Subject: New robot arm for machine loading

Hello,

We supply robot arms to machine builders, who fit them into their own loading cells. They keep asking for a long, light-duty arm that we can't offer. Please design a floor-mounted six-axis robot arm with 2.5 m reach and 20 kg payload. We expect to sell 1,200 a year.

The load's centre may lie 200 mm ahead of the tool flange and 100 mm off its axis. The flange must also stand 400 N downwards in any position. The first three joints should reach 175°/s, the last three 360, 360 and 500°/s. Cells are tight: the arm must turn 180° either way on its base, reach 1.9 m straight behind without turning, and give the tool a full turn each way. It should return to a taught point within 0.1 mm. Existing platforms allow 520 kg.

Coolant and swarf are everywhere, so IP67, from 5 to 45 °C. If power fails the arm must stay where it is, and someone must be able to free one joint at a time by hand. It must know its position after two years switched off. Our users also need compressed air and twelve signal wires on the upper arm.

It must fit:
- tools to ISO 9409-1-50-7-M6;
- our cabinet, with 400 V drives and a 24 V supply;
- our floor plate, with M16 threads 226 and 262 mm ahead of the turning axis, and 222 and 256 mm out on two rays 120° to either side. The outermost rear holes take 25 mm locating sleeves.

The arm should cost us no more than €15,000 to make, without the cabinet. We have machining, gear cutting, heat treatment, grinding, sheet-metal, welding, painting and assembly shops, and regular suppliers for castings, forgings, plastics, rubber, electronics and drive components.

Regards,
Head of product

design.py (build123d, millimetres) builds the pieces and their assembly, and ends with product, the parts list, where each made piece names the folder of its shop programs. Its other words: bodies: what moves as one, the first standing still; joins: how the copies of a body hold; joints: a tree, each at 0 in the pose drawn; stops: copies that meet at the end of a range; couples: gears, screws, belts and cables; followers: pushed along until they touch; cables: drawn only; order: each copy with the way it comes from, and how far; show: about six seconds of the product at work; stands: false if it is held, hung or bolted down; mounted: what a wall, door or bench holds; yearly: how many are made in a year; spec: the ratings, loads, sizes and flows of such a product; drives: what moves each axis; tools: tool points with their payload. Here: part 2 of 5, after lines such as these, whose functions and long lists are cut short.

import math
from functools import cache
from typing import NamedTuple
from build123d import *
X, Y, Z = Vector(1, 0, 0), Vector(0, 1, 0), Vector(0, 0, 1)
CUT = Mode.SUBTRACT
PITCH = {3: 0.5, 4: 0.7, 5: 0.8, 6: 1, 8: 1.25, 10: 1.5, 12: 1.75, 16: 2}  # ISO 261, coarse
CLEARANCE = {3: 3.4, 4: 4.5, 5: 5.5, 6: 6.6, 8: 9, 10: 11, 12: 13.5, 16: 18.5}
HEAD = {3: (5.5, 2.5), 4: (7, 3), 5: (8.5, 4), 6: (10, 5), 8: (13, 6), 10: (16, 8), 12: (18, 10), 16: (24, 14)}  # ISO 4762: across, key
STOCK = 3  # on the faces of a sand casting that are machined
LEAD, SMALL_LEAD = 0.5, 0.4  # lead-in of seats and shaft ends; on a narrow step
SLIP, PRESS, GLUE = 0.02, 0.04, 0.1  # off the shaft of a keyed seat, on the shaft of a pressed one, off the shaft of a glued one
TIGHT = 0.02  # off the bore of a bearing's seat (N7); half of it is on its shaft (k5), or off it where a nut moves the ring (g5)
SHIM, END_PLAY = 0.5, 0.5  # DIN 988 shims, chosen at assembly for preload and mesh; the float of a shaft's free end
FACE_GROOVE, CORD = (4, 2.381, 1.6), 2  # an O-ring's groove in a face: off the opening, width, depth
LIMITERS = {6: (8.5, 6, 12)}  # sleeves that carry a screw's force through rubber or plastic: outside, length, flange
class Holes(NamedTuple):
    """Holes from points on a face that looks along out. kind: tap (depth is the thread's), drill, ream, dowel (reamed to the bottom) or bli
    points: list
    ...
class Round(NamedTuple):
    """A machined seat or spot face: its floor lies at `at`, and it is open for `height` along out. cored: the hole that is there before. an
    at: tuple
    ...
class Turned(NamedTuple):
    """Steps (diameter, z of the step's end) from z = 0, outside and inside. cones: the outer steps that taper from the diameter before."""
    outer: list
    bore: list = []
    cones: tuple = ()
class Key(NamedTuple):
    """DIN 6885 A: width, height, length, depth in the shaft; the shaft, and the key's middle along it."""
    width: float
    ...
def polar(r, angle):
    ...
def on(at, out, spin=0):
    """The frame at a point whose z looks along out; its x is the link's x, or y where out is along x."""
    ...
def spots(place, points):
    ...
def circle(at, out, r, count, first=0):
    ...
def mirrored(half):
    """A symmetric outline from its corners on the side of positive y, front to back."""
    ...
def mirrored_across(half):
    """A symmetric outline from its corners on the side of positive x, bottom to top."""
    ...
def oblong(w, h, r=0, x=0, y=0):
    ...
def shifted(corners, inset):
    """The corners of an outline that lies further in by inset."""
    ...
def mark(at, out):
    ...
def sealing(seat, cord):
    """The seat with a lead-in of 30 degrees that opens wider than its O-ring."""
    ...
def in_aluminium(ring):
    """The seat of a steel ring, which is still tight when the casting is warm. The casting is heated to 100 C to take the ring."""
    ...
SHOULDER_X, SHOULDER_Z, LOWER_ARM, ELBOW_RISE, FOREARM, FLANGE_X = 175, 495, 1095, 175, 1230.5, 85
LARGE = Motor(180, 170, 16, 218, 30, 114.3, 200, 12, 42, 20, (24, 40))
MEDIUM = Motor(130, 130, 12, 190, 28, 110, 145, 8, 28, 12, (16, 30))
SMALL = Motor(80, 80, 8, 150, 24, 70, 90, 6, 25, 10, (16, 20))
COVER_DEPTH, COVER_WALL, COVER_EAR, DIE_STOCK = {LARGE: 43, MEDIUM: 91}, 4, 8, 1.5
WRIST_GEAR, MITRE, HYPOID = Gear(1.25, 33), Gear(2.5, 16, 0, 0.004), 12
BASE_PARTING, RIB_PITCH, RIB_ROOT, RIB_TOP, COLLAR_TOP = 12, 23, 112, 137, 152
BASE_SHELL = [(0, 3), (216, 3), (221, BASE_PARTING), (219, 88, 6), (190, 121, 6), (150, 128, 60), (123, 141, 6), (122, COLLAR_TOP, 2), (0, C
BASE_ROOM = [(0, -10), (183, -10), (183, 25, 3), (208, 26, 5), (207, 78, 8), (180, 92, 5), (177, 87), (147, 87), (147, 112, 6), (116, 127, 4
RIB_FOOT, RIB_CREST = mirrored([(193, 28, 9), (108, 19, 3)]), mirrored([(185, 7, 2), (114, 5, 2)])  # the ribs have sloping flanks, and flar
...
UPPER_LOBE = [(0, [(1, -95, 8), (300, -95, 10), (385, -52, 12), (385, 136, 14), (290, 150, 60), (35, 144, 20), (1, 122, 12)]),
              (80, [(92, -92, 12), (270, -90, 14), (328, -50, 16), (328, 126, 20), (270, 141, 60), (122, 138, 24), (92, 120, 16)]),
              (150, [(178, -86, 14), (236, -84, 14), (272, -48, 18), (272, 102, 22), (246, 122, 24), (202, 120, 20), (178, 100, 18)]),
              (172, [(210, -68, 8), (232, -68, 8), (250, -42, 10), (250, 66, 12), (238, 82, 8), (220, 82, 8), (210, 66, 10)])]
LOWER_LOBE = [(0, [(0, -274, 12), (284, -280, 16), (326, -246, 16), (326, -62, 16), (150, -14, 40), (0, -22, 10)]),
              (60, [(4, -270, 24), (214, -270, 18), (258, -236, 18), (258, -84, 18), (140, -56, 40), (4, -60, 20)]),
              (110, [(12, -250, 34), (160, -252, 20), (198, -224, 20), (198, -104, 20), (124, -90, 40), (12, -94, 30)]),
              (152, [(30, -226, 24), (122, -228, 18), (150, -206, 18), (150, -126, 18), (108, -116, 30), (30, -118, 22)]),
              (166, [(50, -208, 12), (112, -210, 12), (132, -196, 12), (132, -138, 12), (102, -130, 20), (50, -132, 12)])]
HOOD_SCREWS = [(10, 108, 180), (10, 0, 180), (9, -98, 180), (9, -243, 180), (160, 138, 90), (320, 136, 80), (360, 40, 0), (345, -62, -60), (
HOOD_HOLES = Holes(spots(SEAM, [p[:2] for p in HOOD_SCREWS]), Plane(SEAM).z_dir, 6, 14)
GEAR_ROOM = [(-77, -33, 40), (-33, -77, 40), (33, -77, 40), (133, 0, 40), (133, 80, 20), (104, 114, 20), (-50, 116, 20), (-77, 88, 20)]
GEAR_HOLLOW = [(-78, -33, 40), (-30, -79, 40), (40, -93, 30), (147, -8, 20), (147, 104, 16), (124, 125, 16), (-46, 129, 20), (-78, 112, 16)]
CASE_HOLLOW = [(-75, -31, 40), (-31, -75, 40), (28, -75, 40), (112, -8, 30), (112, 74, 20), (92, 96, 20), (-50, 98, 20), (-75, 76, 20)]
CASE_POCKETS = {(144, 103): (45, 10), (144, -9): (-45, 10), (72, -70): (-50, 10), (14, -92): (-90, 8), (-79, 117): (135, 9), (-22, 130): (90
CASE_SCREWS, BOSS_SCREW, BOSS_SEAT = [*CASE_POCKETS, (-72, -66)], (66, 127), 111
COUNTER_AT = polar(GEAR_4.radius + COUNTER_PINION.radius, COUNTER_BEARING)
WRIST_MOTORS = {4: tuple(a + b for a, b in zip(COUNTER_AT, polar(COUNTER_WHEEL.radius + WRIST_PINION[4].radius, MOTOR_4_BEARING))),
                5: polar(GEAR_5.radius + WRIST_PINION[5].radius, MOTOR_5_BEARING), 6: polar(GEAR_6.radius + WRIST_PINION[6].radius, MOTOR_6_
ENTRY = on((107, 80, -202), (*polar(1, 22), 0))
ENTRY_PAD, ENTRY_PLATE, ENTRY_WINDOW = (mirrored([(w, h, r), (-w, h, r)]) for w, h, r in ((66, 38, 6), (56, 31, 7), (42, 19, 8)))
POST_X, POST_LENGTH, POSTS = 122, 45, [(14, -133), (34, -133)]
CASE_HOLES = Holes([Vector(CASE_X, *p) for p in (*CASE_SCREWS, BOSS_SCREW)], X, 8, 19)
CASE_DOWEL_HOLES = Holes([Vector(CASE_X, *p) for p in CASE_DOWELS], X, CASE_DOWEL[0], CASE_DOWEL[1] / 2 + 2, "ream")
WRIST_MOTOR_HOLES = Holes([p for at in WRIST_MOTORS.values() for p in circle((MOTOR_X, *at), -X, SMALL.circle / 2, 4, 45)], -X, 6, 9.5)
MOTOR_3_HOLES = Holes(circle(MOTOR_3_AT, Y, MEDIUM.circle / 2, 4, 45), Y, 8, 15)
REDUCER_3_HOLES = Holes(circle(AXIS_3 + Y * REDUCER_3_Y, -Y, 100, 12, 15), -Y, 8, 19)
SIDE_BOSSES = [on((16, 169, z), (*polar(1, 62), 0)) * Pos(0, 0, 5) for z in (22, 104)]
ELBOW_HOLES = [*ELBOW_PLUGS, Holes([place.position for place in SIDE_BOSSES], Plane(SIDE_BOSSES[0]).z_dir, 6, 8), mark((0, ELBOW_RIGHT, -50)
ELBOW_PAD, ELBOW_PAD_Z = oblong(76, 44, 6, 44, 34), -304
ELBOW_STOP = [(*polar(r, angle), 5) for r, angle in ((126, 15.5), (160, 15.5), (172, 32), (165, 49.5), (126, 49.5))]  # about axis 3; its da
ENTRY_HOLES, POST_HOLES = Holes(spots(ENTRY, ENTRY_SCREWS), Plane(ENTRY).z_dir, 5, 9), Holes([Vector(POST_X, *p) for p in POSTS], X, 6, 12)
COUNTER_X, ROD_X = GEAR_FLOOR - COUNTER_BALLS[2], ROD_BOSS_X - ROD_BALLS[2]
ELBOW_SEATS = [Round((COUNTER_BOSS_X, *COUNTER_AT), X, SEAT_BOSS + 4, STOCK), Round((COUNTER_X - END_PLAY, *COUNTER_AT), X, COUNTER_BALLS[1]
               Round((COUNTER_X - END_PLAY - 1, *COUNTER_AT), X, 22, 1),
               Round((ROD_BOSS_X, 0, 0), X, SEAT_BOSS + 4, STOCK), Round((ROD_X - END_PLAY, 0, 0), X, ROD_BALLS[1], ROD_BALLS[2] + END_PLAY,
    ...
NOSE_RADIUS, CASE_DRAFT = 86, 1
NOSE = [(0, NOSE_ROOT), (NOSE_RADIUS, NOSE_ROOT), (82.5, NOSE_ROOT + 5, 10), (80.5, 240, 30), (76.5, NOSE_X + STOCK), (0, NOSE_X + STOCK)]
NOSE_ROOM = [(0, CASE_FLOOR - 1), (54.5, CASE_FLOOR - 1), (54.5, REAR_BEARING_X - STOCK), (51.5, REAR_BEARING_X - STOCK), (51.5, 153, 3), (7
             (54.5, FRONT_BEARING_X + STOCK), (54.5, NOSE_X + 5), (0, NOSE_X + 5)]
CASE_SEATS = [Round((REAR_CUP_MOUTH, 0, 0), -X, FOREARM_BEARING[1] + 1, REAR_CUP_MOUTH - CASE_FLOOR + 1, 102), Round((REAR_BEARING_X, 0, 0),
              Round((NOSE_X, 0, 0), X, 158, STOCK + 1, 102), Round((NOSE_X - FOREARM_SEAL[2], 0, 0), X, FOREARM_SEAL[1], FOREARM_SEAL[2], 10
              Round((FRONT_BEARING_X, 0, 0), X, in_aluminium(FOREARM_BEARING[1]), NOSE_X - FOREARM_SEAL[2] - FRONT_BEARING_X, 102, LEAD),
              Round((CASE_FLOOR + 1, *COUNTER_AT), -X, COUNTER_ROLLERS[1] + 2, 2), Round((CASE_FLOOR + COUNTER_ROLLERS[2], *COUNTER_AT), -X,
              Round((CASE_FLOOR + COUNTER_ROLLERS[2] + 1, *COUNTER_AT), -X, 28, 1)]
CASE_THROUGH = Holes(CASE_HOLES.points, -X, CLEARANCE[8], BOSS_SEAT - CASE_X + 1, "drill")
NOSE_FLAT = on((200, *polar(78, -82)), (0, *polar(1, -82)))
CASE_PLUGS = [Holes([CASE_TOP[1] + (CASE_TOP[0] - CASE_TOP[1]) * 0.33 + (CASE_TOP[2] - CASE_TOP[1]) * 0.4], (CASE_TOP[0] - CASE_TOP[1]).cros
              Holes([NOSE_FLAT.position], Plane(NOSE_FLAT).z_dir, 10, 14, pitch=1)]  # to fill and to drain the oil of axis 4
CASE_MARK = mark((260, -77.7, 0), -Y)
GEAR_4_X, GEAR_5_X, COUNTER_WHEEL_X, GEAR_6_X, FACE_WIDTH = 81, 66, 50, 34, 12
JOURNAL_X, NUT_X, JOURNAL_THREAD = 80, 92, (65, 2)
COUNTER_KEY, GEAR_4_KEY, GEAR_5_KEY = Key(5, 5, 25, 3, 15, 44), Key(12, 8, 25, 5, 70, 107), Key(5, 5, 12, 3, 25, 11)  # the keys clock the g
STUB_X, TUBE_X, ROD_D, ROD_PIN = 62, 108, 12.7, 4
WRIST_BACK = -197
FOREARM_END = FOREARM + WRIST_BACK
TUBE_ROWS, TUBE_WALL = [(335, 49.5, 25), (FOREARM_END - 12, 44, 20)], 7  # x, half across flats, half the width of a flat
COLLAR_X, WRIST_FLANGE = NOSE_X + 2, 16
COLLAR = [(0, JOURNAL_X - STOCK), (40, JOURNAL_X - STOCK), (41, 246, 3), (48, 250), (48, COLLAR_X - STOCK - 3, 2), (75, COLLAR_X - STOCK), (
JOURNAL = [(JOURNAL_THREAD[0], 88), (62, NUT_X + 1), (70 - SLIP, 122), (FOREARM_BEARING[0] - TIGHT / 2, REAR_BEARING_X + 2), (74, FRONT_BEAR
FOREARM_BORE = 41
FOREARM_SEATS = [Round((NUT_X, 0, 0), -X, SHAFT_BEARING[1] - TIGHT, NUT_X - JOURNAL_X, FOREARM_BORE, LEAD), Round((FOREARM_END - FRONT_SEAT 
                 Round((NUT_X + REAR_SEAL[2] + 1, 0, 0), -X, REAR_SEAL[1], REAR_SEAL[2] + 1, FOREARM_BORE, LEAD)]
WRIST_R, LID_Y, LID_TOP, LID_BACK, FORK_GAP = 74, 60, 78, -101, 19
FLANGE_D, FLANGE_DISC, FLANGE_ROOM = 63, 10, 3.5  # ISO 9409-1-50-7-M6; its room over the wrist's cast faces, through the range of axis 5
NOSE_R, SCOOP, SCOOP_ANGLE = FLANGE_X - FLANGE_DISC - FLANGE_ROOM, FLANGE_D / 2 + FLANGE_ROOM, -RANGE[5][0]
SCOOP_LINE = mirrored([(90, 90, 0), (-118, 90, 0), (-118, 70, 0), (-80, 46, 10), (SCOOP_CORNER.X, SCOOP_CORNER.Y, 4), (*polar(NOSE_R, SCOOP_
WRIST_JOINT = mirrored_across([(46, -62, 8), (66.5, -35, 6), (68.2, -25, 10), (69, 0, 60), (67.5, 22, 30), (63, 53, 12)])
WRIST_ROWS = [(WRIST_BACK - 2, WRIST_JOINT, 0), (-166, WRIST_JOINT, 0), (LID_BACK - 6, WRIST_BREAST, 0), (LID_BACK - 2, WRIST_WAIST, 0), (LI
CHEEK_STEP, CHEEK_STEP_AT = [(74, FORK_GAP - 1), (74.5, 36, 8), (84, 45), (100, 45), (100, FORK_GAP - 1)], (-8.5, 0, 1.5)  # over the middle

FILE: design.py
WRIST_ROOM = mirrored_across([(0, -33, 16), (28, -44.5, 16), (46.5, -44.5, 23), (60, -31, 23), (60, -4, 20), (36, 28, 14)])
WRIST_SCREWS, WRIST_DOWELS, WRIST_DOWEL = [(-49, 39), (49, 39), (-13, -53), (13, -53)], [(-22, 43), (22, 43)], (6, 16)
LID_SCREWS = [*(polar(66, a) for a in (23, 70, -23, -70)), (-31, 61), (-31, -61), (-85, 48), (-85, -48), (-87, 0)]
PINION_BEARING_X, OFFSET_BEARING, DRUM_D, DRUM_Y, HUB_Y = -148, 29, 100, 27, 44
NIP = 0.2  # the pinion bearings stand so far out of the bulkhead, so that the retainer clamps even a ring that is 0.12 narrow
BULKHEAD_X = PINION_BEARING_X + NIP
FAR_SEAL, NEAR_SEAL, LID_BORE = (DRUM_D, 115, 7), (DRUM_D, 120, 7), 121  # each seal passes freely down to its own seat
OFFSET_Y, OFFSET_Z = polar(2 * WRIST_GEAR.radius, -OFFSET_BEARING)
PINIONS_AT = [(OFFSET_Y, OFFSET_Z), (-OFFSET_Y, OFFSET_Z)]
PINION_BEARING, PINION_NEEDLE, PINION_NEEDLE_X, PINION_HEAD_X = (15, 35, 15.9), (20, 26, 20), -69, -63  # the needles end close behind the pinion's head
# Taper roller bearings: bore, outside, width, the cup's width. Wheel and end bearing, back to back, hold the cross shaft as a journal in the housing's far cheek.
# The tilt bearings are shimmed 0.08 tight when cold, of which the warm housing gives back 0.05
TILT_BEARING, WHEEL_BEARING, END_BEARING = (30, 55, 17, 13), (25, 47, 15, 11.5), (20, 42, 15, 12)
WHEEL_BACK, WHEEL_CIRCLE, WHEEL_SHIM = 53, 66, 0.46  # each hypoid wheel and each mitre gear has a shim of its own
WHEEL_CUP_Y, END_CUP_Y, BOSS_Y = -WHEEL_BACK - WHEEL_BEARING[2], -72, -96
CROSS_NUT, SPINDLE_NUT, CAP_WIDTH = (20, 32, 6), (15, 25, 5), 7  # thread, outside, width; the pitch is 1
OIL_WAYS = Holes([Vector(BULKHEAD_X, y, 8.5) for y, _ in PINIONS_AT], -X, 12, 100, "drill")  # from the spur gears' room into each cheek; at the oil's level, so that oil and air both pass
HEAD_PLUGS = Holes([Vector(x, -72, z) for x, z in (polar(44, a) for a in (163, 270))], -Y, 10, 18, pitch=1)  # level and drain of the wrist's head
RETAINER, RETAINER_SHEET = 2, 4.76  # it lies so far inside the room's wall, and clamps both pinion bearings all round
RETAINER_HOLES = [(29, PINIONS_AT), (26, [(0, 0)]), (OIL_WAYS.d, [(p.Y, p.Z) for p in OIL_WAYS.points])]
CLAMP_SCREWS = [(s * (OFFSET_Y + y), OFFSET_Z + z) for s in (1, -1) for y, z in (polar(22.5, a) for a in (48, 130, 215))]
LID_HOLES = Holes([Vector(x, LID_Y, z) for x, z in LID_SCREWS], Y, 6, 14)
WRIST_HOLES = Holes([Vector(WRIST_BACK, *p) for p in WRIST_SCREWS], -X, 8, 16)
WRIST_DOWEL_HOLES = Holes([Vector(WRIST_BACK, *p) for p in WRIST_DOWELS], -X, WRIST_DOWEL[0], 10, "ream")
CLAMP_HOLES = Holes([Vector(BULKHEAD_X, *p) for p in CLAMP_SCREWS], -X, 5, 11)
WRIST_PAD_Y = 70
WRIST_PLUG, WRIST_PAD_HOLES = Holes([Vector(-152, 63, 30)], Y, 12, 12, pitch=1.5, passage=42), Holes([Vector(-125, WRIST_PAD_Y, z) for z in (13, -13)], Y, 6, 8)
WHEEL_CUP_MOUTH, NEEDLE_MOUTH = -57, PINION_NEEDLE_X - PINION_NEEDLE[2]
PINION_STEPS = [Round((PINION_BEARING_X + PINION_BEARING[2],), -X, in_aluminium(PINION_BEARING[1]), PINION_BEARING[2] - NIP, 18, LEAD), Round((NEEDLE_MOUTH,), -X, PINION_NEEDLE[1] + 2, NEEDLE_MOUTH - BULKHEAD_X, 18),
                Round((PINION_NEEDLE_X,), -X, in_aluminium(PINION_NEEDLE[1]), PINION_NEEDLE[2], 18, SMALL_LEAD, 20), Round((PINION_HEAD_X,), -X, PINION_NEEDLE[0] + 1, PINION_HEAD_X - PINION_NEEDLE_X, 18)]
WRIST_SEATS = [Round((0, -DRUM_Y, 0), Y, FAR_SEAL[1], FAR_SEAL[2], 106, LEAD), Round((0, FAR_SEAL[2] - DRUM_Y, 0), Y, NEAR_SEAL[1], 2 * DRUM_Y - FAR_SEAL[2], 106, SMALL_LEAD), sealing(Round((0, DRUM_Y, 0), Y, LID_BORE, LID_Y - DRUM_Y, 112), CORD),
               Round((0, WHEEL_CUP_MOUTH, 0), Y, WHEEL_BEARING[1] + 5, STOCK, 32), Round((0, WHEEL_CUP_Y - SHIM, 0), Y, in_aluminium(WHEEL_BEARING[1]), WHEEL_CUP_MOUTH - WHEEL_CUP_Y + SHIM, 32, LEAD), Round(WRIST_PLUG.points[0], Y, 24, 7),
               Round((0, BOSS_Y, 0), -Y, 68, STOCK, 32), Round((0, END_CUP_Y, 0), -Y, in_aluminium(END_BEARING[1]), END_CUP_Y - BOSS_Y, 32, LEAD), Round((0, WHEEL_CUP_Y, 0), -Y, 38, WHEEL_CUP_Y - END_CUP_Y, 32),
               *(step._replace(at=(*step.at, *at)) for step in PINION_STEPS for at in PINIONS_AT)]
PINION_WINDOWS = Holes([Vector(BULKHEAD_X, *at) for at in PINIONS_AT], -X, 18, 100, "drill")
WRIST_MARK, DRUM_MARK = mark((50.3, -25, 50.3), (1, 0, 1)), mark((*polar(DRUM_D / 2, -45), HUB_Y), (1, -1, 0))  # the drum's also faces the flange's dowel hole when axis 6 is at zero
LID_FACE = mirrored([(80, 80, 60), (LID_BACK - 1, 80, 12)])
LID_SEAT, LID_SPIGOT = LID_Y + 4, 6
LID_TURNED = [(0, DRUM_Y + 1), (14.5, DRUM_Y + 1), (15 + TIGHT / 4, DRUM_Y + 1.5), (15 + TIGHT / 4, HUB_Y + SHIM), (24, HUB_Y + SHIM), (24, LID_Y - LID_SPIGOT), (LID_BORE / 2 - 0.5, LID_Y - LID_SPIGOT), (LID_BORE / 2 - 0.04, LID_Y - LID_SPIGOT + 0.5), (LID_BORE / 2 - 0.04, LID_Y), (125, LID_Y)]
LID_GROOVE = (LID_BORE - 3, LID_Y - 4.3, LID_Y - 1.65)
LID_THROUGH = Holes([Vector(*p, LID_SEAT) for p in LID_SCREWS], Z, CLEARANCE[6], 6, "drill")
TILT_BLANK = Turned([(66, HUB_Y - DRUM_Y - 1), (DRUM_D, HUB_Y + DRUM_Y + 1), (76, 2 * HUB_Y)], [(TILT_BEARING[1] - TIGHT, HUB_Y - DRUM_Y), (48, HUB_Y + DRUM_Y), (TILT_BEARING[1] - TIGHT, 2 * HUB_Y)])
TILT_CHAMBER = (58, 23)  # diameter, half width
WHEEL_SHIM_RING = (TILT_BEARING[1] + 0.4, TILT_BLANK.outer[-1][0] + 2)  # bore and outside
MITRE_FRONT, MITRE_BACK, MITRE_FACE, MITRE_FLATS = 13, 28, 9, 17  # from the apex; the hexagon that drives it
FRONT_TAPER, REAR_TAPER, FRONT_CUP_X, REAR_CUP_X, FLANGE_SEAL = (25, 42, 12, 9), (20, 37, 12, 9), 28, -MITRE_BACK - SHIM, (30, 42, 5)  # the spindle's bearings, back to back
FRONT_MOUTH, REAR_MOUTH = 45, -46  # a counterbore gives each seat a flat mouth in the round drum
TILT_SEATS = [Round((FRONT_MOUTH, 0, HUB_Y), X, FRONT_TAPER[1] + 1, 6), Round((FRONT_CUP_X, 0, HUB_Y), X, FRONT_TAPER[1] - TIGHT, FRONT_MOUTH - FRONT_CUP_X, 0, SMALL_LEAD), Round((14, 0, HUB_Y), X, 36, FRONT_CUP_X - 14),
              Round((REAR_MOUTH, 0, HUB_Y), -X, REAR_TAPER[1] + 1, 5), Round((REAR_CUP_X, 0, HUB_Y), -X, REAR_TAPER[1] - TIGHT, REAR_CUP_X - REAR_MOUTH, 0, SMALL_LEAD), Round((-14, 0, HUB_Y), -X, 32, -REAR_CUP_X - 14)]
WHEEL_HOLES = Holes(circle((0, 0, 2 * HUB_Y), Z, WHEEL_CIRCLE / 2, 8, 22.5), Z, 5, 9)
WHEEL_DOWEL = (5, 16)  # two diamond pins carry the peak torque of axis 5 from the wheel to the drum, and leave the centring to its spigot
WHEEL_DOWEL_HOLES = Holes(circle((0, 0, 2 * HUB_Y), Z, WHEEL_CIRCLE / 2, 2, 90), Z, WHEEL_DOWEL[0], WHEEL_DOWEL[1] / 2 + 1, "ream")
FLANGE_BACK, FLANGE_NECK = REAR_CUP_X - REAR_TAPER[2] - SPINDLE_NUT[2], 2 * (FORK_GAP - 3)
HEXAGON_BLANK = 19.4  # turned so, then milled
FLANGE_BLANK = Turned([(SPINDLE_NUT[0], 6), (13.4, 8), (15 - SLIP, 20), (HEXAGON_BLANK, 33), (23, 72.5), (FRONT_TAPER[0] - TIGHT / 2, FRONT_CUP_X + FRONT_TAPER[2] - FLANGE_BACK), (FLANGE_SEAL[0], 92), (FLANGE_NECK, FLANGE_X - FLANGE_DISC - FLANGE_BACK), (FLANGE_D, FLANGE_X - FLANGE_BACK)])
FLANGE_PILOT = Round((0, 0, FLANGE_X - FLANGE_BACK - 6), Z, 31.5, 6, 0, LEAD)
FLANGE_HOLES = Holes([p for k, p in enumerate(circle((0, 0, FLANGE_X - FLANGE_BACK), Z, 25, 8, 90)) if k], Z, 6, 12)
FLANGE_DOWEL = Holes([Vector(0, 25, FLANGE_X - FLANGE_BACK)], Z, 6, 12, "ream")
CROSS_Y = END_CUP_Y - END_BEARING[2] - CROSS_NUT[2]
CROSS_SHAFT = Turned([(CROSS_NUT[0], 7), (18.4, 9), (END_BEARING[0] - TIGHT / 2, 24), (WHEEL_BEARING[0] + TIGHT / 2, -WHEEL_BACK - CROSS_Y), (TILT_BEARING[0] + TIGHT / 2, -MITRE_BACK - CROSS_Y), (HEXAGON_BLANK, -MITRE_FRONT - CROSS_Y)])
WHEEL_KEY, OFFSET_KEY = Key(4, 4, 8, 2.5, 30, 44.3), Key(5, 5, 18, 3, 15, 11)  # wheel 6 is pressed on, which alone holds 180 N m
OFFSET_GEAR_X = {5: -187, 6: -171}
OFFSET_GEAR = Turned([(WRIST_GEAR.tip, FACE_WIDTH), (27, 22.5)], [(15, 22.5)])
ROD_GEAR = Turned([(WRIST_GEAR.tip, FACE_WIDTH), (22, 24)], [(12.72, 24)])
ROD_LENGTH = FOREARM + OFFSET_GEAR_X[6] + ROD_GEAR.outer[-1][1] - ROD_X
GEAR_6_PIN, ROD_GEAR_PIN = 20, 18
ROD_PINS, ROD_PIN_SINK = (GEAR_6_X + GEAR_6_PIN - ROD_X, ROD_LENGTH - ROD_GEAR.outer[-1][1] + ROD_GEAR_PIN), 5.2  # the holes are countersunk, to spare the lips that they pass
ROD_LINE = [(ROD_D / 2 - ROD_LEAD[0], -ROD_LEAD[1]), (ROD_D / 2, 0), (ROD_D / 2, ROD_LENGTH), (ROD_D / 2 - ROD_LEAD[0], ROD_LENGTH + ROD_LEAD[1])]
END_WASHER = (CLEARANCE[5], 20, 4)  # bore, outside, thickness; hardened, it bridges the gear's bore under the screw's full preload

# Earth tag
TAG_HOLE = 5.3  # hole in the palm
TAG_B = 8.5  # palm width
TAG_T = 1.7  # palm thickness
TAG_L = 20  # length overall
TAG_TUBE = 4.8  # tube diameter
TAG_INNER = 3.1  # tube bore
TAG_BARREL = 7  # tube length for the crimp
TAG_AXIS = EARTH_WASHER + TAG_TUBE / 2  # the wire, over the face that is earthed
FLUSH_PLUG = (10, 1, 10)  # thread, pitch and length of the plugs of axes 3 and 4 and of the wrist's head

O_RINGS = {"Reducer 1 O-ring": (295.4, 3), "Carrier 1 O-ring": (163.4, 3), "Sleeve O-ring": (68.9, 3), "Reducer 2 O-ring": (279.4, 3), "Reducer 3 O-ring": (168.8, 2), "Wrist cover O-ring": (LID_GROOVE[0], 2),
           "Large motor O-ring": (LARGE.spigot - 2.4, 1.5), "Medium motor O-ring": (MEDIUM.spigot - 2.4, 1.5), "Small motor O-ring": (MOTOR_RING - 2 * CORD, CORD)}  # bore as fitted, cord


# Sketches and features


def arcs(corners):
    """Start, middle and end of the round at each corner; a round that would not fit between its neighbours is made smaller."""
    out = []
    for before, here, after in zip([corners[-1], *corners], corners, [*corners[1:], corners[0]]):
        p = Vector(*here[:2])
        u, v = Vector(*before[:2]) - p, Vector(*after[:2]) - p
        half = math.radians(u.get_angle(v)) / 2
        share = [0.48 if len(q) > 2 and q[2] else 0.9 for q in (before, after)]
        reach = min((here[2] if len(here) > 2 else 0) / math.tan(half), share[0] * u.length, share[1] * v.length)
        u, v = u.normalized(), v.normalized()
        out.append((p + u * reach, p + (u + v).normalized() * (reach * math.tan(half) * (1 / math.sin(half) - 1)), p + v * reach) if reach > 1e-4 else (p, p, p))
    return out


def outline(corners, place=Location(), z=0, inset=0):
    """A face within corners (x, y, radius), at height z of a frame."""
    rounds, edges = arcs(shifted(corners, inset) if inset else corners), []
    for (a, middle, b), after in zip(rounds, [*rounds[1:], rounds[0]]):
        edges += [Edge.make_three_point_arc(a, middle, b)] if (a - b).length else []
        edges.append(Edge.make_line(b, after[0]))
    return Face(Wire(edges)).moved(place * Pos(0, 0, z))


def drafted(corners, levels, place=Location(), mode=Mode.ADD):
    """A block through levels (z, inset) of one outline."""
    loft([outline(corners, place, z, inset) for z, inset in levels], ruled=True, mode=mode)


def block(corners, low, high, place=Location(), mode=Mode.ADD):
    extrude(outline(corners, place, low), high - low, Plane(place).z_dir, mode=mode)


def spun(profile, place=Location(), mode=Mode.ADD):
    """Revolves a profile (r, z, radius) about a frame's z."""
    revolve(outline(profile, place * Rot(90, 0, 0)), Axis(place.position, Plane(place).z_dir), mode=mode)


def peg(place, d, low, high, top=None, mode=Mode.ADD):
    spun([(0, low), (d / 2, low), ((d if top is None else top) / 2, high), (0, high)], place, mode)


def across_y(y=0):
    """The frame of a side view, (x, z) with its own z toward -y."""
    return on((0, y, 0), -Y)


def stepped(steps, inside=False, start=0, cones=()):
    """The line (r, z) of a turned face, with a lead-in at each edge that stands out."""
    line, way = [], -1 if inside else 1
    for k, (d, end) in enumerate(steps):
        begin = steps[k - 1][1] if k else start
        for z, ahead, other in ((begin, 1, k - 1), (end, -1, k + 1))[k in cones :]:
            drop = 0 if k < other in cones else way * (d - steps[other][0]) / 2 if 0 <= other < len(steps) else d
            lead = min(drop if drop < LEAD + 0.15 else LEAD, (end - begin) / 3)
            line += [(d / 2 - way * lead, z), (d / 2, z + ahead * lead)][::ahead] if lead > 0.1 else [(d / 2, z)]
    return [p for p, q in zip(line, [*line[1:], None]) if q is None or math.dist(p, q) > 1e-6]


def turn(piece):
    inner = stepped(piece.bore, True)[::-1] if piece.bore else [(0, piece.outer[-1][1]), (0, 0)]
    spun([*stepped(piece.outer, cones=piece.cones), *inner])


def tap_drill(holes):
    """Diameter and depth of the drilled hole under a thread."""
    pitch = holes.pitch or PITCH[holes.d]
    return round(holes.d - pitch + 0.01, 1) if holes.d <= 12 else holes.d - pitch, max(holes.depth + 2 * pitch, holes.passage)


def ream_drill(d):
    return round(d, 1) - (0.2 if d < 13 else 0.5)


def drill(*patterns):
    for holes in patterns:
        r, line = holes.d / 2, [(holes.d / 2, -holes.depth)]
        if holes.kind in ("tap", "ream"):
            d, depth = tap_drill(holes) if holes.kind == "tap" else (ream_drill(holes.d), holes.depth + 1)
            r, line = d / 2, [*line, (d / 2, -holes.depth), (d / 2, -depth)]
        face = outline([(0, 1.5), (holes.d / 2, 1.5), *line, (0, line[-1][1] - r * math.tan(math.radians(31)))], Rot(90, 0, 0))
        tool = Solid.revolve(face, 360, Axis.Z)
        add([tool.moved(on(p, holes.out)) for p in holes.points], mode=CUT)


def machine(*seats):
    for s in seats:
        r = s.d / 2
        mouth = [(r, s.height - s.lead / math.tan(math.radians(s.angle))), (r + s.lead, s.height), (r + s.lead, s.height + 0.1), (0, s.height + 0.1)] if s.lead else [(r, s.height), (0, s.height)]
        spun([(0, 0), (r, 0), *mouth], on(s.at, s.out), CUT)


def face_off(place, corners, height=STOCK + 1):
    block(corners, 0, height, place, CUT)


def groove_line(opening, place):
    """The middle line of an O-ring's groove round an opening, on its floor; the face is the frame's z = 0, and the metal lies above it."""
    return outline(opening, place, FACE_GROOVE[2], -FACE_GROOVE[0]).outer_wire()


def face_groove(opening, place):
    line, (_, width, depth) = groove_line(opening, place), FACE_GROOVE
    extrude(Face(line.offset_2d(width / 2), [line.offset_2d(-width / 2)]), depth, -Plane(place).z_dir, mode=CUT)


def tooth(gear):
    """Radius and half angle along the flank of an involute tooth, from root to tip."""
    pressure = math.radians(20)
    base, root = gear.radius * math.cos(pressure), gear.tip / 2 - 2.25 * gear.module
    involute = lambda r: math.tan(a := math.acos(min(base / r, 1))) - a
    half = (math.pi / 2 + 2 * gear.shift * math.tan(pressure) - gear.backlash) / gear.teeth + involute(gear.radius)
    start = max(base, root)
    return [(r, math.degrees(half - involute(r))) for r in (root, start, (start + gear.tip / 2) / 2, gear.tip / 2 + 0.01)]


def tooth_outline(gear):
    flank, edges = tooth(gear), []
    for k in range(gear.teeth):
        angle = 360 * k / gear.teeth
        left, right = ([Vector(*polar(r, angle + side * a)) for r, a in flank] for side in (-1, 1))
        edges += [Edge.make_three_point_arc(*left[1:]), Edge.make_three_point_arc(left[3], polar(flank[3][0], angle), right[3]), Edge.make_three_point_arc(*right[:0:-1])]
        edges += [Edge.make_line(*left[:2]), Edge.make_line(*right[1::-1])] if flank[1][0] > flank[0][0] else []
        edges.append(Edge.make_line(right[0], polar(flank[0][0], angle + 360 / gear.teeth - flank[0][1])))
    return Wire(edges)


def hob(gear, low, high):
    gaps = Face(Wire.make_circle(gear.tip / 2 + 2), [tooth_outline(gear)]).moved(Pos(0, 0, low))
    extrude(gaps, high - low, Z, mode=CUT)


def keyway_top(key):
    return key.shaft / 2 - key.sunk + key.height + 0.3


def keyway(key, low, high):
    block(oblong(keyway_top(key), key.width, 0, keyway_top(key) / 2), low, high, mode=CUT)


def key_place(key):
    """Where the key lies on a shaft that stands along z."""
    return on((key.shaft / 2 - key.sunk, 0, key.z), X, 90)


def key_seat(key, place=Location()):
    with BuildSketch(Plane(place * key_place(key))) as slot:
        SlotOverall(key.length, key.width)
    extrude(slot.sketch, key.height, mode=CUT)


def hexagon_flats():
    return [polar((MITRE_FLATS - 2 * SLIP) / math.sqrt(3), 60 * k) for k in range(6)]


def mill_hexagon(low, high):
    """The flats that drive a mitre gear, on a shaft that stands along z."""
    extrude(Face(Wire.make_circle(MITRE_FLATS), [outline(hexagon_flats()).outer_wire()]).moved(Pos(0, 0, low)), high - low, Z, mode=CUT)


def groove(d, low, high, outer=None, place=Location()):
    outer = d / 2 + 5 if outer is None else outer / 2
    spun([(d / 2, low), (outer, low), (outer, high), (d / 2, high)], place, CUT)


# Base


@cache
def base_outside():
    with BuildPart() as body:
        for angle in RIB_ANGLES:
            loft([outline(RIB_FOOT, Rot(0, 0, angle), RIB_ROOT), outline(RIB_CREST, Rot(0, 0, angle), COLLAR_TOP + 2)])
        spun(RIB_LINE, mode=CUT)
        spun(BASE_SHELL)
        for angle, foot in FEET.items():
            place, top = Rot(0, 0, angle), foot["height"] + 2
            drafted(foot["sole"], [(-STOCK, 0.6), (BASE_PARTING, 0), (top, 1)], place)
            loft([outline(foot["cheeks"], place, top - 1), outline(foot["crown"], place, FOOT_CROWN)])
            drafted(oblong(140, 2 * foot["notch"], 12, NOTCH_BACK + 70), [(top, 2), (top + 3, 0), (150, -10)], place, CUT)
        drafted(BOX_NECK, [(4, 1), (BASE_PARTING, 0), (92, 3), (101, 12)])
        drafted(TOE_NOTCH, [(-STOCK - 1, 0), (4, 1.5), (8, 6)], mode=CUT)
        loft([outline(corners, z=z, inset=inset) for corners, z, inset in ((BOX_FOOT, 4, 1), (BOX_FOOT, BASE_PARTING, 0), (BOX_FOOT, BOX_SLOPE_Z, 1.5), (BOX_PLAN, BOX_TOP - 5, 3), (BOX_PLAN, BOX_TOP, 8))], ruled=True)
        block(oblong(12, 264, 0, BOX_BACK - STOCK + 6), BOX_BELLY, BOX_TOP - 1)
        block([(BOX_STEP + 10, -5), (BOX_STEP, BOX_BELLY - 6, 8), (BOX_STEP - 8, BOX_BELLY, 8), (-420, BOX_BELLY), (-420, -5)], -150, 150, across_y(), CUT)
        for side in (Y, -Y):
            drafted(oblong(42, 16, 4, -366), [(131, 1), (140, 0)], on((0, 0, 160), side), CUT)
        peg(Pos(BASE_PLUG), 36, -22, 2, 31)
        drafted(STOP_LUG, [(98, -2), (BOX_TOP - 3, 0), (BOX_TOP - 1, 2)])
    return body.part


@cache
def base_room():
    with BuildPart() as room:
        spun(BASE_ROOM)
        for angle, foot in FEET.items():
            block(oblong(60, 2 * foot["notch"] + 40, 14, 214), -20, 150, Rot(0, 0, angle), CUT)
        inside = [(-170, 26, 3), (-170, 76, 3), (-211, 82, 8), (-250, BOX_TOP - BOX_WALL, 8), (-296, BOX_TOP - BOX_WALL, 4), (-300, 162, 4), (-324, 162, 4), (-328, BOX_TOP - BOX_WALL, 4),
                  (BOX_BACK + 18, BOX_TOP - BOX_WALL, 8), (BOX_BACK + 18, BOX_BELLY + BOX_WALL, 8), (BOX_STEP + 8, BOX_BELLY + BOX_WALL, 8), (BOX_STEP + 20, 15, 8), (-222, 15, 5), (-215, 26, 3)]
        drafted(inside, [(-118, 4), (-112, 0), (112, 0), (118, 4)], across_y())
        block(BOX_WINDOW, -25, 20, PLATE)
        block(oblong(20, 176, 4, CLAMP_X + 10), CLAMP_Z + 12, 125, mode=CUT)  # the rib that carries the cable clamp
    return room.part


@cache
def base_casting():
    with BuildPart() as casting:
        add(base_outside())
        add(base_room(), mode=CUT)
    return casting.part


def make_base():
    with BuildPart() as base:
        add(base_casting())
        face_off(on((0, 0, 0), -Z), oblong(600, 600))
        face_off(PLATE, oblong(300, 170))
        machine(*BASE_SEATS, *BASE_SPOTS, *GUIDE_SEATS)
        drill(*BASE_HOLES)
    return base.part


# Frame


def rounded_over(root, face, height):
    """Sections across y that turn from one outline to another on a quarter ellipse, which starts with draft."""
    start, end = math.radians(8), math.radians(80)
    for k in range(5):
        angle = start + (end - start) * k / 4
        t, y = ((f(angle) - f(start)) / (f(end) - f(start)) for f in (math.cos, math.sin))
        yield outline([tuple(u + (v - u) * t for u, v in zip(p, q)) for p, q in zip(root, face)], across_y(height * y))

@cache
def frame_outside():
    side = on(SHOULDER, -Y)
    with BuildPart() as body:
        loft(list(rounded_over(NECK, NECK_FACE, NECK_Y)))
        drafted(NECK, NECK_LEVELS, across_y())
        loft([outline(CREST, side * Pos(*polar(-sunk, 85)), -y) for y, sunk in CREST_LEVELS], ruled=True)
        spun(NECK_LEDGE, on(SHOULDER, Y), CUT)
        drafted(SHOULDER_STOP, [(50, -1), (95, 0), (97, 1.5)], across_y())
        spun(RING, on(SHOULDER, Y))
        drafted(oblong(188, 188, 22), [(DISC_Y - 5, -3), (MOTOR_2_Y + STOCK, 0)], on(SHOULDER, Y))
        spun(DRUM)
        loft([outline(oblong(w, w, r), Pos(MOTOR_1_AT.X, MOTOR_1_AT.Y), z) for z, w, r in ((200, 60, 24), (226, 122, 44), (270, MOTOR_1_BOSS, 20), (MOTOR_1_Z + STOCK, MOTOR_1_BOSS, 18))], ruled=True)
        drafted(LUG, [(-13, 4), (-9, 0.4), (0, 0), (4, 0.2), (8, 4)], side)
        drafted(LUG_EYE, [(-14, -1.5), (0, 0), (9, -1)], side, CUT)
        peg(on(LUG_HOLE.points[0], Y), 26, -34, 0, 19)
        for angle, floor in RIM_NOTCHES:
            drafted(oblong(44, 30, 3, 187), [(-29, -1.5), (-floor, 0)], side * Rot(0, 0, angle), CUT)
        drafted(oblong(60, 60, 4), [(-9, -9), (0, 0)], DRUM_PAD)
        for plug in (*DRUM_PLUGS, LEVEL_PLUG):
            peg(on(plug.points[0], plug.out), plug.d + 20, -46, 2, plug.d + 12)
    return body.part


@cache
def frame_rooms():
    with BuildPart() as shoulder:
        spun(RING_ROOM, on(SHOULDER, Y))
    with BuildPart() as drum:
        spun(DRUM_ROOM)
        spun(PINION_ROOM, Pos(MOTOR_1_AT.X, MOTOR_1_AT.Y))
    with BuildPart() as neck:
        drafted(NECK_POCKET, [(NECK_WALL - NECK_Y, 4), (NECK_WALL - NECK_Y + 4, 0.5), (105, -1)], across_y())
        drafted(STOP_POCKET, [(66, 3), (69, 0), (105, -1)], across_y())
        spun(DRUM, mode=CUT)
    with BuildPart() as slot:
        drafted(PIN_SLOT, [(4 - PIN_SLOT_DEPTH, 5), (PIN_SEAT_DEPTH, 3.5)], on(PIN_AT, -Z))
    return shoulder.part, drum.part, neck.part, slot.part


@cache
def frame_casting():
    with BuildPart() as casting:
        add(frame_outside())
        add(frame_rooms(), mode=CUT)
    return casting.part


def make_frame():
    with BuildPart() as frame:
        add(frame_casting())
        face_off(on(MOTOR_1_AT, Z), MOTOR_1_PAD)
        machine(*FRAME_SEATS)
        face_off(on(PIN_AT, -Z), PIN_SEAT, PIN_SEAT_DEPTH)
        block(PIN_SLOT, -PIN_SLOT_DEPTH, 1, on(PIN_AT, -Z), CUT)
        drill(*FRAME_HOLES)
    return frame.part


# Lower arm


def arm_row(z):
    """The lower arm's sizes at a height, on smooth curves through its rows."""
    k = max(i for i, row in enumerate(ARM_ROWS[:-1]) if row[0] <= z)
    slope = lambda i, j: (ARM_ROWS[min(i + 1, len(ARM_ROWS) - 1)][j] - ARM_ROWS[max(i - 1, 0)][j]) / (ARM_ROWS[min(i + 1, len(ARM_ROWS) - 1)][0] - ARM_ROWS[max(i - 1, 0)][0])
    a, b = ARM_ROWS[k : k + 2]
    h = b[0] - a[0]
    t = (z - a[0]) / h
    return [(1 + 2 * t) * (1 - t) ** 2 * a[j] + t * (1 - t) ** 2 * h * slope(k, j) + t * t * (3 - 2 * t) * b[j] + t * t * (t - 1) * h * slope(k + 1, j) for j in range(1, len(a))]


def arm_sections(low, high, inset=0, count=10):
    for k in range(count):
        z = low + (high - low) * k / (count - 1)
        wide, near, near_y, crease_y, far_crease_y, far, far_y = arm_row(z)
        half = [(far, far_y, 16), (wide - 1.5, far_crease_y, 14), (wide, ARM_PARTING, 0), (wide - 1.5, crease_y, 14), (near, near_y, 16)]
        yield outline([*half, *((-x, y, r) for x, y, r in half[::-1])], z=z, inset=inset)


@cache
def arm_outside():
    top = on((0, 0, LOWER_ARM), Y)
    with BuildPart() as body:
        loft(list(arm_sections(ARM_ROWS[0][0], LOWER_ARM)))
        peg(on((0, 0, 0), Y), 412, HUB_2_Y + 1.5, -50, 418, CUT)
        for side, place in zip((1, -1), DAMPERS_2):
            drafted([(-0.3, side * 80, 3), (140, side * 150, 5), (140, side * -40, 5), (-0.3, side * -44, 16)], [(0, 0), (53, -2)], place, CUT)
        peg(on(POCKET_HOLE.points[0], Y), 25, -8, 0, 22)
        drafted([(-130, 915, 8), (130, 915, 8), (130, 1130, 8), (-130, 1130, 8)], [(-HUB_3_Y, 0), (100, -1)], across_y(), CUT)
        bracket = on((0, 0, LOWER_ARM), -Y, -STOP_TURN)
        drafted(STOP_STEP, [(130, -1), (108, 0), (105, 3)], bracket)
        drafted(STOP_BRACKET, [(130, -0.5), (100, 0.5), (97, 3)], bracket)
        drafted(STOP_SLOT, [(110, 0), (96, -1)], bracket, CUT)
        spun(HUB_2, on((0, 0, 0), Y))
        spun(HUB_3, top)
        for place, (r, inner), web, face in ((on((0, 0, 0), Y), DISH_2, WEB_2_Y, HUB_2_Y), (top, DISH_3, WEB_3_Y, HUB_3_Y)):
            spun([(0, -230), (r + 8, -230), (r, web - STOCK, 4), (inner, web - STOCK, 2), (inner - 4, web + 3, 4), (0, web + 3)], place, CUT)
            spun([(0, face - 8), (inner - 3, face - 8, 4), (inner, face + 5), (0, face + 5)], place, CUT)
        drafted(oblong(56, 62, 8), [(-14, -1), (0, 0)], ARM_PAD)
        peg(on(ARM_PLUG_HOLE.points[0], Y), 32, -12, 0, 28)
        drafted(oblong(68, 32, 15, 5, 296), [(78, -0.5), (71.5, 0.3)], across_y())
        for at in ARM_CLIP_HOLES.points + ARM_EARTH_HOLE.points:
            peg(on(at, -Y), 24, -12, 0, 22)
    return body.part


@cache
def arm_room():
    with BuildPart() as room:
        loft(list(arm_sections(*ARM_HOLLOW, ARM_WALL)))
        for z, r in zip((0, LOWER_ARM), HUB_WALLS):
            peg(on((0, 0, z), Y), 2 * r, -240, -50, mode=CUT)
        block(oblong(400, 200, 0, 0, 190), 50, -HUB_2_Y + 20, across_y(), CUT)
        block(oblong(300, 170, 0, 0, 975), 50, -HUB_3_Y + 20, across_y(), CUT)
        drafted(oblong(54, 80, 12, -2, 264), [(86, 3), (90, 0), (130, -1)], across_y())  # between the dampers
        peg(ARM_PAD, 30, -21, 0, 40, CUT)
        drafted(ARM_WINDOW, [(70, -1), (125, 0)], across_y())
        for z in CABLE_WINDOWS:
            drafted(oblong(64, 110, 30, 0, z), [(180, 0), (230, -1.5)], across_y())
    return room.part


@cache
def arm_casting():
    with BuildPart() as casting:
        add(arm_outside())
        add(arm_room(), mode=CUT)
    return casting.part


def make_lower_arm():
    with BuildPart() as arm:
        add(arm_casting())
        machine(*ARM_SEATS)
        drill(ARM_CENTRES, *ARM_HOLES)
    return arm.part


# Elbow

CASE_CLEAR, CASE_CLEAR_HEIGHT = shifted(CASE_JOINT, -3), 14  # the room that is milled for the gear case


def lower_sections(inset=0):
    for y, front, bottom in LOWER_ROWS:
        shoulder = min(front - 16, CASE_X - 7)
        yield outline([(-260, LOWER_BACK + 0.02 * y, 6), (front - 30, bottom, 12), (front, bottom + 18, 10), (front, LOWER_TOP - 1.6 * (front - shoulder), 14), (shoulder, LOWER_TOP - 0.02 * y, 8), (-260, LOWER_TOP - 0.02 * y, 6)], across_y(y), inset=inset)


def behind_seam(depth):
    block(oblong(1000, 700, 0, 200, -70), depth, 400, SEAM, CUT)


@cache
def elbow_outside():
    with BuildPart() as body:
        loft([outline(corners, on((x, 0, 0), X)) for x, corners in UPPER_ROWS], ruled=True)
        loft(list(lower_sections()))
        drafted(REAR_PLAN, [(-268, 8), (-258, 0), (-8, 0)])
        peg(on(AXIS_3, Y), 222, REDUCER_3_Y - STOCK, 0, 225)
        for lobe in (UPPER_LOBE, LOWER_LOBE):
            drafted(lobe[0][1], [(-RIM_DEPTH, 5), (-RIM_DEPTH + 6, 0.5), (STOCK + 5, 0)], SEAM)
        behind_seam(STOCK)
        block(oblong(100, 700, 0, ELBOW_RIGHT - 50.5), -400, 200, on((0, 0, 0), X), CUT)
        spun([(0, -120), (116, -120), (114, REDUCER_3_Y - STOCK), (0, REDUCER_3_Y - STOCK)], on(AXIS_3, Y), CUT)
        drafted(ENTRY_PAD, [(-45, -2), (STOCK, 0)], ENTRY)
        drafted(oblong(44, 22, 9, (POSTS[0][0] + POSTS[1][0]) / 2, POSTS[0][1]), [(CASE_X, -1), (POST_X, 0)], on((0, 0, 0), X))
        for place in SIDE_BOSSES:
            peg(place, 22, -17, 0, 18)
        drafted(ELBOW_PAD, [(ELBOW_PAD_Z, 0), (ELBOW_PAD_Z + 20, -1)])
    return body.part


@cache
def elbow_rooms():
    with BuildPart() as lower:
        loft(list(lower_sections(ELBOW_WALL))[:-2])
        block([(0, 130), (50, 130, 3), (48, 142, 8), (18, 162, 8), (0, 164)], -254, -118)
        block(oblong(600, 100, 0, 0, LOWER_ROWS[0][0] + ELBOW_WALL - 50), -320, -60, mode=CUT)
    with BuildPart() as back:
        loft([outline(corners, on((x, 0, 0), X), inset=ELBOW_WALL) for x, corners in ((-290, UPPER_BACK), (MOTOR_X - STOCK, UPPER_BACK))], ruled=True)
        block(oblong(400, 100, 0, 0, -126), -300, 20, on((0, 0, 0), X), CUT)
        peg(on(AXIS_3, Y), 246, -120, POCKET_3_Y + 6, mode=CUT)
        block([(-250, MOTOR_3_Y + STOCK, 3), (MOTOR_X - STOCK, MOTOR_3_Y + STOCK, 5), (MOTOR_X - STOCK, 158, 8), (-20, 176, 3)], -254, -10)
        add(lower.part)
        block(oblong(60, 300, 0, MOTOR_X + 27, 60), -112, -60, mode=CUT)
        drafted([(70, -120, 4), (124, -120, 4), (124, -46, 8), (70, -90, 8)], [(0, 0), (21, 1), (24, 4)], on((0, 0, 0), X))
        behind_seam(-RIM_DEPTH + 8)
        for lobe in (UPPER_LOBE, LOWER_LOBE):
            block(shifted(lobe[0][1], RIM_WIDTH), -RIM_DEPTH + 7, 20, SEAM)
        block(oblong(100, 700, 0, ELBOW_RIGHT + ELBOW_WALL - 50), -400, 200, on((0, 0, 0), X), CUT)
        for x, y, way in HOOD_SCREWS:
            drafted(oblong(30, 18, 8.5, 6), [(-RIM_DEPTH + 3, 0.5), (21, 0)], SEAM * Pos(x, y) * Rot(0, 0, way), CUT)
        block(ENTRY_WINDOW, -40, 20, ENTRY)
    with BuildPart() as gears:
        levels = ((GEAR_HOLLOW, GEAR_FLOOR, 4), (GEAR_HOLLOW, GEAR_FLOOR + 4, 0), (GEAR_HOLLOW, 46, 2), (GEAR_ROOM, 56, 0.6), (GEAR_ROOM, CASE_X + 10, 0))
        loft([outline(corners, on((0, 0, 0), X), x, inset) for corners, x, inset in levels], ruled=True)
        for at, face in (((0, 0), ROD_BOSS_X), (COUNTER_AT, COUNTER_BOSS_X)):
            peg(on((0, *at), X), SEAT_BOSS + 2, GEAR_FLOOR, face + 2, SEAT_BOSS, CUT)
    with BuildPart() as pocket:
        spun([(0, REDUCER_3_Y - 10), (82, REDUCER_3_Y - 10), (81, POCKET_3_Y, 2), (0, POCKET_3_Y)], on(AXIS_3, Y))
    return back.part, gears.part, pocket.part


@cache
def elbow_casting():
    with BuildPart() as casting:
        add(elbow_outside())
        add(elbow_rooms(), mode=CUT)
    return casting.part


def motor_pads():
    """Frame and outline of each face that a motor stands on."""
    return [(on((MOTOR_X, *at), -X), oblong(SMALL.flange + 13, SMALL.flange + 13, 32)) for at in WRIST_MOTORS.values()] + [(on(MOTOR_3_AT, Y), oblong(MEDIUM.flange + 10, MEDIUM.flange + 10, 32))]


def make_elbow_housing():
    with BuildPart() as housing:
        add(elbow_casting())
        face_off(on((CASE_X, 0, 0), X), CASE_CLEAR, CASE_CLEAR_HEIGHT)
        face_off(SEAM, oblong(500, 560, 0, 190, -75))
        face_off(ENTRY, shifted(ENTRY_PAD, -2))
        for place, corners in motor_pads():
            face_off(place, corners)
        machine(*ELBOW_SEATS)
        drill(CASE_HOLES, CASE_DOWEL_HOLES, WRIST_MOTOR_HOLES, MOTOR_3_HOLES, REDUCER_3_HOLES, ENTRY_HOLES, POST_HOLES, HOOD_HOLES, *ELBOW_HOLES)
    return housing.part


def circle_like(corners, radius, place, z):
    """A circle in as many arcs as an outline has edges, for a loft from one to the other."""
    ends = [p.normalized() * radius for a, _, b in arcs(corners) for p in (a, b)]
    return Face(Wire([Edge.make_three_point_arc(a, (a + b).normalized() * radius, b) for a, b in zip(ends, [*ends[1:], ends[0]])])).moved(place * Pos(0, 0, z))


@cache
def gear_case_outside():
    along = on((0, 0, 0), X)
    with BuildPart() as case:
        loft([outline(CASE_JOINT, along, CASE_X - STOCK, -0.1), outline(CASE_JOINT, along, CASE_SHOULDER, CASE_DRAFT), outline(CASE_FACE, along, CASE_FRONT), circle_like(CASE_FACE, NOSE_RADIUS, along, NOSE_ROOT)], ruled=True)
        spun(NOSE, along)
        drafted(ELBOW_STOP, [(56, -1), (116, 0), (119, 2)], on(AXIS_3, -Y))
        for at, (way, r) in CASE_POCKETS.items():
            drafted(oblong(60, 60, r, 30 - r, 30 - r), [(CASE_SEAT, 0), (NOSE_ROOT + 4, -0.5 - 1.5 * (r > 8))], on((0, *at), X, way - 45), CUT)
        peg(on((0, *BOSS_SCREW), X), 22, CASE_SHOULDER - 3, BOSS_SEAT + 1, 21)
        peg(on((0, *BOSS_SCREW), X), 24, BOSS_SEAT, CASE_FRONT, 36, CUT)
        peg(on((0, *CASE_SCREWS[-1]), X), 17, CASE_SEAT, 180, 20, CUT)
        drafted(oblong(42, 24, 11), [(0, 0), (8, -4)], NOSE_FLAT, CUT)
    return case.part


@cache
def gear_case_room():
    along = on((0, 0, 0), X)
    with BuildPart() as room:
        loft([outline(GEAR_ROOM, along, CASE_X - STOCK - 1, -0.6), outline(GEAR_ROOM, along, CASE_X + 8), outline(CASE_HOLLOW, along, CASE_ROOF - 4), outline(CASE_HOLLOW, along, CASE_ROOF, 5)], ruled=True)
        peg(along, 136, CASE_HUB, CASE_ROOF + 1, 140, CUT)
        peg(on((0, *COUNTER_AT), X), 50, CASE_FLOOR, CASE_ROOF + 1, 54, CUT)
        spun([(0, CASE_FLOOR - 1), (12.5, CASE_FLOOR - 1), (11, CASE_FRONT, 8), (0, CASE_FRONT)], on((0, *COUNTER_AT), X))
        spun(NOSE_ROOM, along)
    return room.part


def make_gear_case():
    with BuildPart() as case:
        add(gear_case_outside())
        add(gear_case_room(), mode=CUT)
        face_off(on((CASE_X, 0, 0), -X), oblong(400, 400))
        face_groove(GEAR_ROOM, on((CASE_X, 0, 0), X))
        machine(*CASE_SEATS)
        drill(CASE_THROUGH, CASE_DOWEL_HOLES._replace(out=-X), *CASE_PLUGS, CASE_MARK)
    return case.part


def hood_channels(grow, mode):
    for x, y, way in HOOD_SCREWS:
        drafted(oblong(50, 14, 6.5, 18), [(-3 if grow else HOOD_EAR, -grow), (130, -grow - 2.4)], Pos(x, y) * Rot(0, 0, way), mode)


def blended(levels):
    """Spans of three sections each, from the first level to the last, which round off the knees at the levels between."""
    mix = lambda a, b, t: (a[0] + (b[0] - a[0]) * t, [tuple(u + (v - u) * t for u, v in zip(p, q)) for p, q in zip(a[1], b[1])])
    ends = [levels[0], *(mix(a, b, 0.5) for a, b in zip(levels[1:-2], levels[2:])), levels[-1]]
    return [(a, mix(mix(a, b, 0.5), knee, 0.5), b) for a, knee, b in zip(ends, levels[1:], ends[1:])]


@cache
def hood_body(inset=0):
    """The elbow cover's outside, or with inset the room in it, on its joint face."""
    with BuildPart() as body:
        for lobe in (UPPER_LOBE, LOWER_LOBE):
            levels = [(z - inset * (k == len(lobe) - 1), corners) for k, (z, corners) in enumerate(lobe)]
            for span in blended(levels):
                loft([outline(corners, z=z, inset=1.3 * inset) for z, corners in span])
        hood_channels(inset, CUT)
    return body.part


def hood_pins(mode):
    for x, y, _ in HOOD_SCREWS:
        peg(Pos(x, y), LIMITERS[6][0] - 0.1, -1, HOOD_EAR + 1, mode=mode)


def make_elbow_cover():
    with BuildPart() as cover:
        add(hood_body())
        add(hood_body(HOOD_WALL), mode=CUT)
        hood_pins(CUT)
    return cover.part


# Forearm


def octagon(half, flat, inset=0):
    return shifted([(y, z, 9) for y, z in ((half, -flat), (half + 1, 0), (half, flat), (flat, half), (-flat, half), (-half, flat), (-half - 1, 0), (-half, -flat), (-flat, -half), (flat, -half))], inset)


@cache
def forearm_outside():
    along = on((0, 0, 0), X)
    with BuildPart() as body:
        spun(COLLAR, along)
        loft([outline(octagon(half, flat), along, x) for x, half, flat in TUBE_ROWS], ruled=True)
        drafted(WRIST_JOINT, [(FOREARM_END - WRIST_FLANGE, 3), (FOREARM_END - WRIST_FLANGE + 4, 0), (FOREARM_END + STOCK, 0)], along)
    return body.part


@cache
def forearm_room():
    along = on((0, 0, 0), X)
    (low, *root), (high, *tip) = TUBE_ROWS
    with BuildPart() as room:
        peg(along, FOREARM_BORE, JOURNAL_X - 10, FOREARM_END + 10)
        loft([outline(octagon(*root, TUBE_WALL + 14), along, COLLAR_X + 10), outline(octagon(*root, TUBE_WALL), along, COLLAR_X + 30), outline(octagon(*tip, TUBE_WALL), along, high - 24), outline(octagon(*tip, TUBE_WALL + 8), along, high - 14)], ruled=True)
    return room.part


def forearm_holes():
    return [Holes([Vector(FOREARM_END, *p) for p in WRIST_SCREWS], X, CLEARANCE[8], WRIST_FLANGE + 1, "drill"), Holes([Vector(FOREARM_END, *p) for p in WRIST_DOWELS], X, WRIST_DOWEL[0], 10, "dowel"), mark((COLLAR_X + 6, -75, 0), -Y)]


def make_forearm():
    along = on((0, 0, 0), X)
    with BuildPart() as arm:
        add(forearm_outside())
        add(forearm_room(), mode=CUT)
        spun([(0, JOURNAL_X - 5), (0, JOURNAL_X), *stepped(JOURNAL, start=JOURNAL_X)[:-2], (JOURNAL[-1][0] / 2, COLLAR_X), (80, COLLAR_X), (80, JOURNAL_X - 5)], along, CUT)
        face_off(on((FOREARM_END, 0, 0), X), oblong(200, 200))
        machine(*FOREARM_SEATS)
        key_seat(GEAR_4_KEY, along)
        drill(*forearm_holes())
    return arm.part


# Wrist


def round_side(place, z, inset=0):
    """The outline of the wrist's side and of its cover: an arc round the nose, and straight flanks to the rounded back corners."""
    r, flank = WRIST_R - inset, 97
    top = Vector(*polar(r, flank))
    corner = Vector(LID_BACK + inset, top.Y - (top.X - LID_BACK - inset) * math.tan(math.radians(flank - 90)))
    flip = lambda p: Vector(p.X, -p.Y)
    a, middle, b = arcs([(top.X, top.Y), (corner.X, corner.Y, max(16 - inset, 4)), (corner.X, -corner.Y, 1)])[1]
    edges = [Edge.make_three_point_arc(flip(top), (r, 0), top), Edge.make_line(top, a), Edge.make_three_point_arc(a, middle, b), Edge.make_line(b, flip(b)), Edge.make_three_point_arc(flip(b), flip(middle), flip(a)), Edge.make_line(flip(a), flip(top))]
    return Face(Wire(edges)).moved(place * Pos(0, 0, z))

@cache
def wrist_outside():
    along, side = on((0, 0, 0), X), on((0, 0, 0), Y)
    with BuildPart() as body:
        loft([round_side(side, y, inset) for y, inset in ((-65, 17), (-59, 9), (-46, 5), (0, 0.5), (LID_Y + 2, 0))], ruled=True)
        revolve(outline(CHEEK_STEP, Pos(CHEEK_STEP_AT)), Axis(CHEEK_STEP_AT, -Y), 100, mode=CUT)
        loft([outline(corners, along, x, inset) for x, corners, inset in WRIST_ROWS], ruled=True)
        spun([(0, -60), (52, -60), (33, -74, 8), (30, BOSS_Y - 2), (0, BOSS_Y - 2)], side)
        drafted(oblong(24, 38, 3, WRIST_PAD_HOLES.points[0].X + 4), [(66, -2), (WRIST_PAD_Y, 0)], side)
        drafted(oblong(170, 2 * FORK_GAP, 6, 23), [(-80, -1.5), (0, 0), (80, -1.5)], mode=CUT)
        with BuildSketch(Plane(across_y())) as flange_room:
            add(outline(SCOOP_LINE))
            Circle(NOSE_R, mode=CUT)
        extrude(flange_room.sketch, SCOOP, both=True, mode=CUT)
        for at in HEAD_PLUGS.points:
            peg(on(at, -Y), 22, -12, 0, 20)
    return body.part


@cache
def wrist_rooms():
    with BuildPart() as side:
        spun([(0, BOSS_Y - 10), (17, BOSS_Y - 10), (17, -56), (54, -56, 2), (55, -DRUM_Y), (55, -5), (57.5, 5), (57.5, LID_Y + 10), (0, LID_Y + 10)], on((0, 0, 0), Y))
    with BuildPart() as back:
        drafted(WRIST_ROOM, [(WRIST_BACK - 10, -0.4), (BULKHEAD_X - 2, 0.6)], on((0, 0, 0), X))
        spun([(0, BULKHEAD_X - 5), (15, BULKHEAD_X - 5), (13.5, -95, 8), (0, -95)], on((0, 0, 2), X))
    return side.part, back.part


@cache
def wrist_casting():
    with BuildPart() as casting:
        add(wrist_outside())
        add(wrist_rooms(), mode=CUT)
    return casting.part


def make_wrist_housing():
    with BuildPart() as housing:
        add(wrist_casting())
        face_off(on((WRIST_BACK, 0, 0), -X), oblong(200, 200))
        block(shifted(WRIST_ROOM, 1), BULKHEAD_X - 3, BULKHEAD_X, on((0, 0, 0), X), CUT)
        face_off(on((0, LID_Y, 0), Y), LID_FACE, 6)
        face_groove(WRIST_ROOM, on((WRIST_BACK, 0, 0), X))
        machine(*WRIST_SEATS)
        drill(LID_HOLES, WRIST_HOLES, WRIST_DOWEL_HOLES, CLAMP_HOLES, WRIST_PLUG, WRIST_PAD_HOLES, PINION_WINDOWS, OIL_WAYS, HEAD_PLUGS, WRIST_MARK)
    return housing.part


@cache
def lid_casting():
    """The wrist's side cover stands along z, which is the wrist's y."""
    with BuildPart() as lid:
        loft([round_side(Location(), z, inset) for z, inset in ((LID_Y - DIE_STOCK, 0), (LID_TOP + 1, 1))], ruled=True)
        spun([(38, LID_TOP), (75, LID_Y + 7, 20), (125, LID_Y + 5), (125, LID_TOP + 3), (0, LID_TOP + 3), (0, LID_TOP)], mode=CUT)
        spun([(12.5, LID_TOP + 1), (13.5, LID_TOP - 1.2), (14.5, LID_TOP - 1.2), (15.5, LID_TOP + 1)], mode=CUT)
        spun([(0, DRUM_Y + 1 - DIE_STOCK), (16.5, DRUM_Y + 1 - DIE_STOCK), (17.2, HUB_Y - DIE_STOCK), (20, HUB_Y - DIE_STOCK), (21, LID_Y), (0, LID_Y)])
        spun([(54, LID_Y), (55, LID_Y - LID_SPIGOT - DIE_STOCK), (62, LID_Y - LID_SPIGOT - DIE_STOCK), (62.5, LID_Y)])
        spun([(20.9, LID_Y - 2), (21.4, LID_Y + 8, 3), (48, LID_Y + 4.5, 3), (54.2, LID_Y - 2)], mode=CUT)
        for x, y in LID_SCREWS:
            way = 180 if x < LID_BACK + 20 else math.degrees(math.atan2(y, x))
            drafted(oblong(34, 14, 6.9, 10), [(LID_SEAT, 0), (LID_TOP, -0.8)], Pos(x, y) * Rot(0, 0, way), CUT)
    return lid.part


def make_wrist_cover():
    with BuildPart() as lid:
        add(lid_casting())
        spun([(0, 0), *LID_TURNED, (125, 0)], mode=CUT)
        groove(*LID_GROOVE)
        drill(LID_THROUGH)
    return lid.part


# Motor covers


def motor_outline(motor):
    """A motor's square, with a channel at each corner for its screw."""
    half, notch = motor.body / 2, motor.circle / 2 * math.sqrt(0.5) - HEAD[motor.screw][0] / 2 - 1.5
    quarter = [(half, notch - 2, 3), (notch, notch, motor.screw), (notch - 2, half, 3)]
    return [(*tuple(spots(Rot(0, 0, a), [p[:2]])[0])[:2], p[2]) for a in (0, 90, 180, 270) for p in quarter]
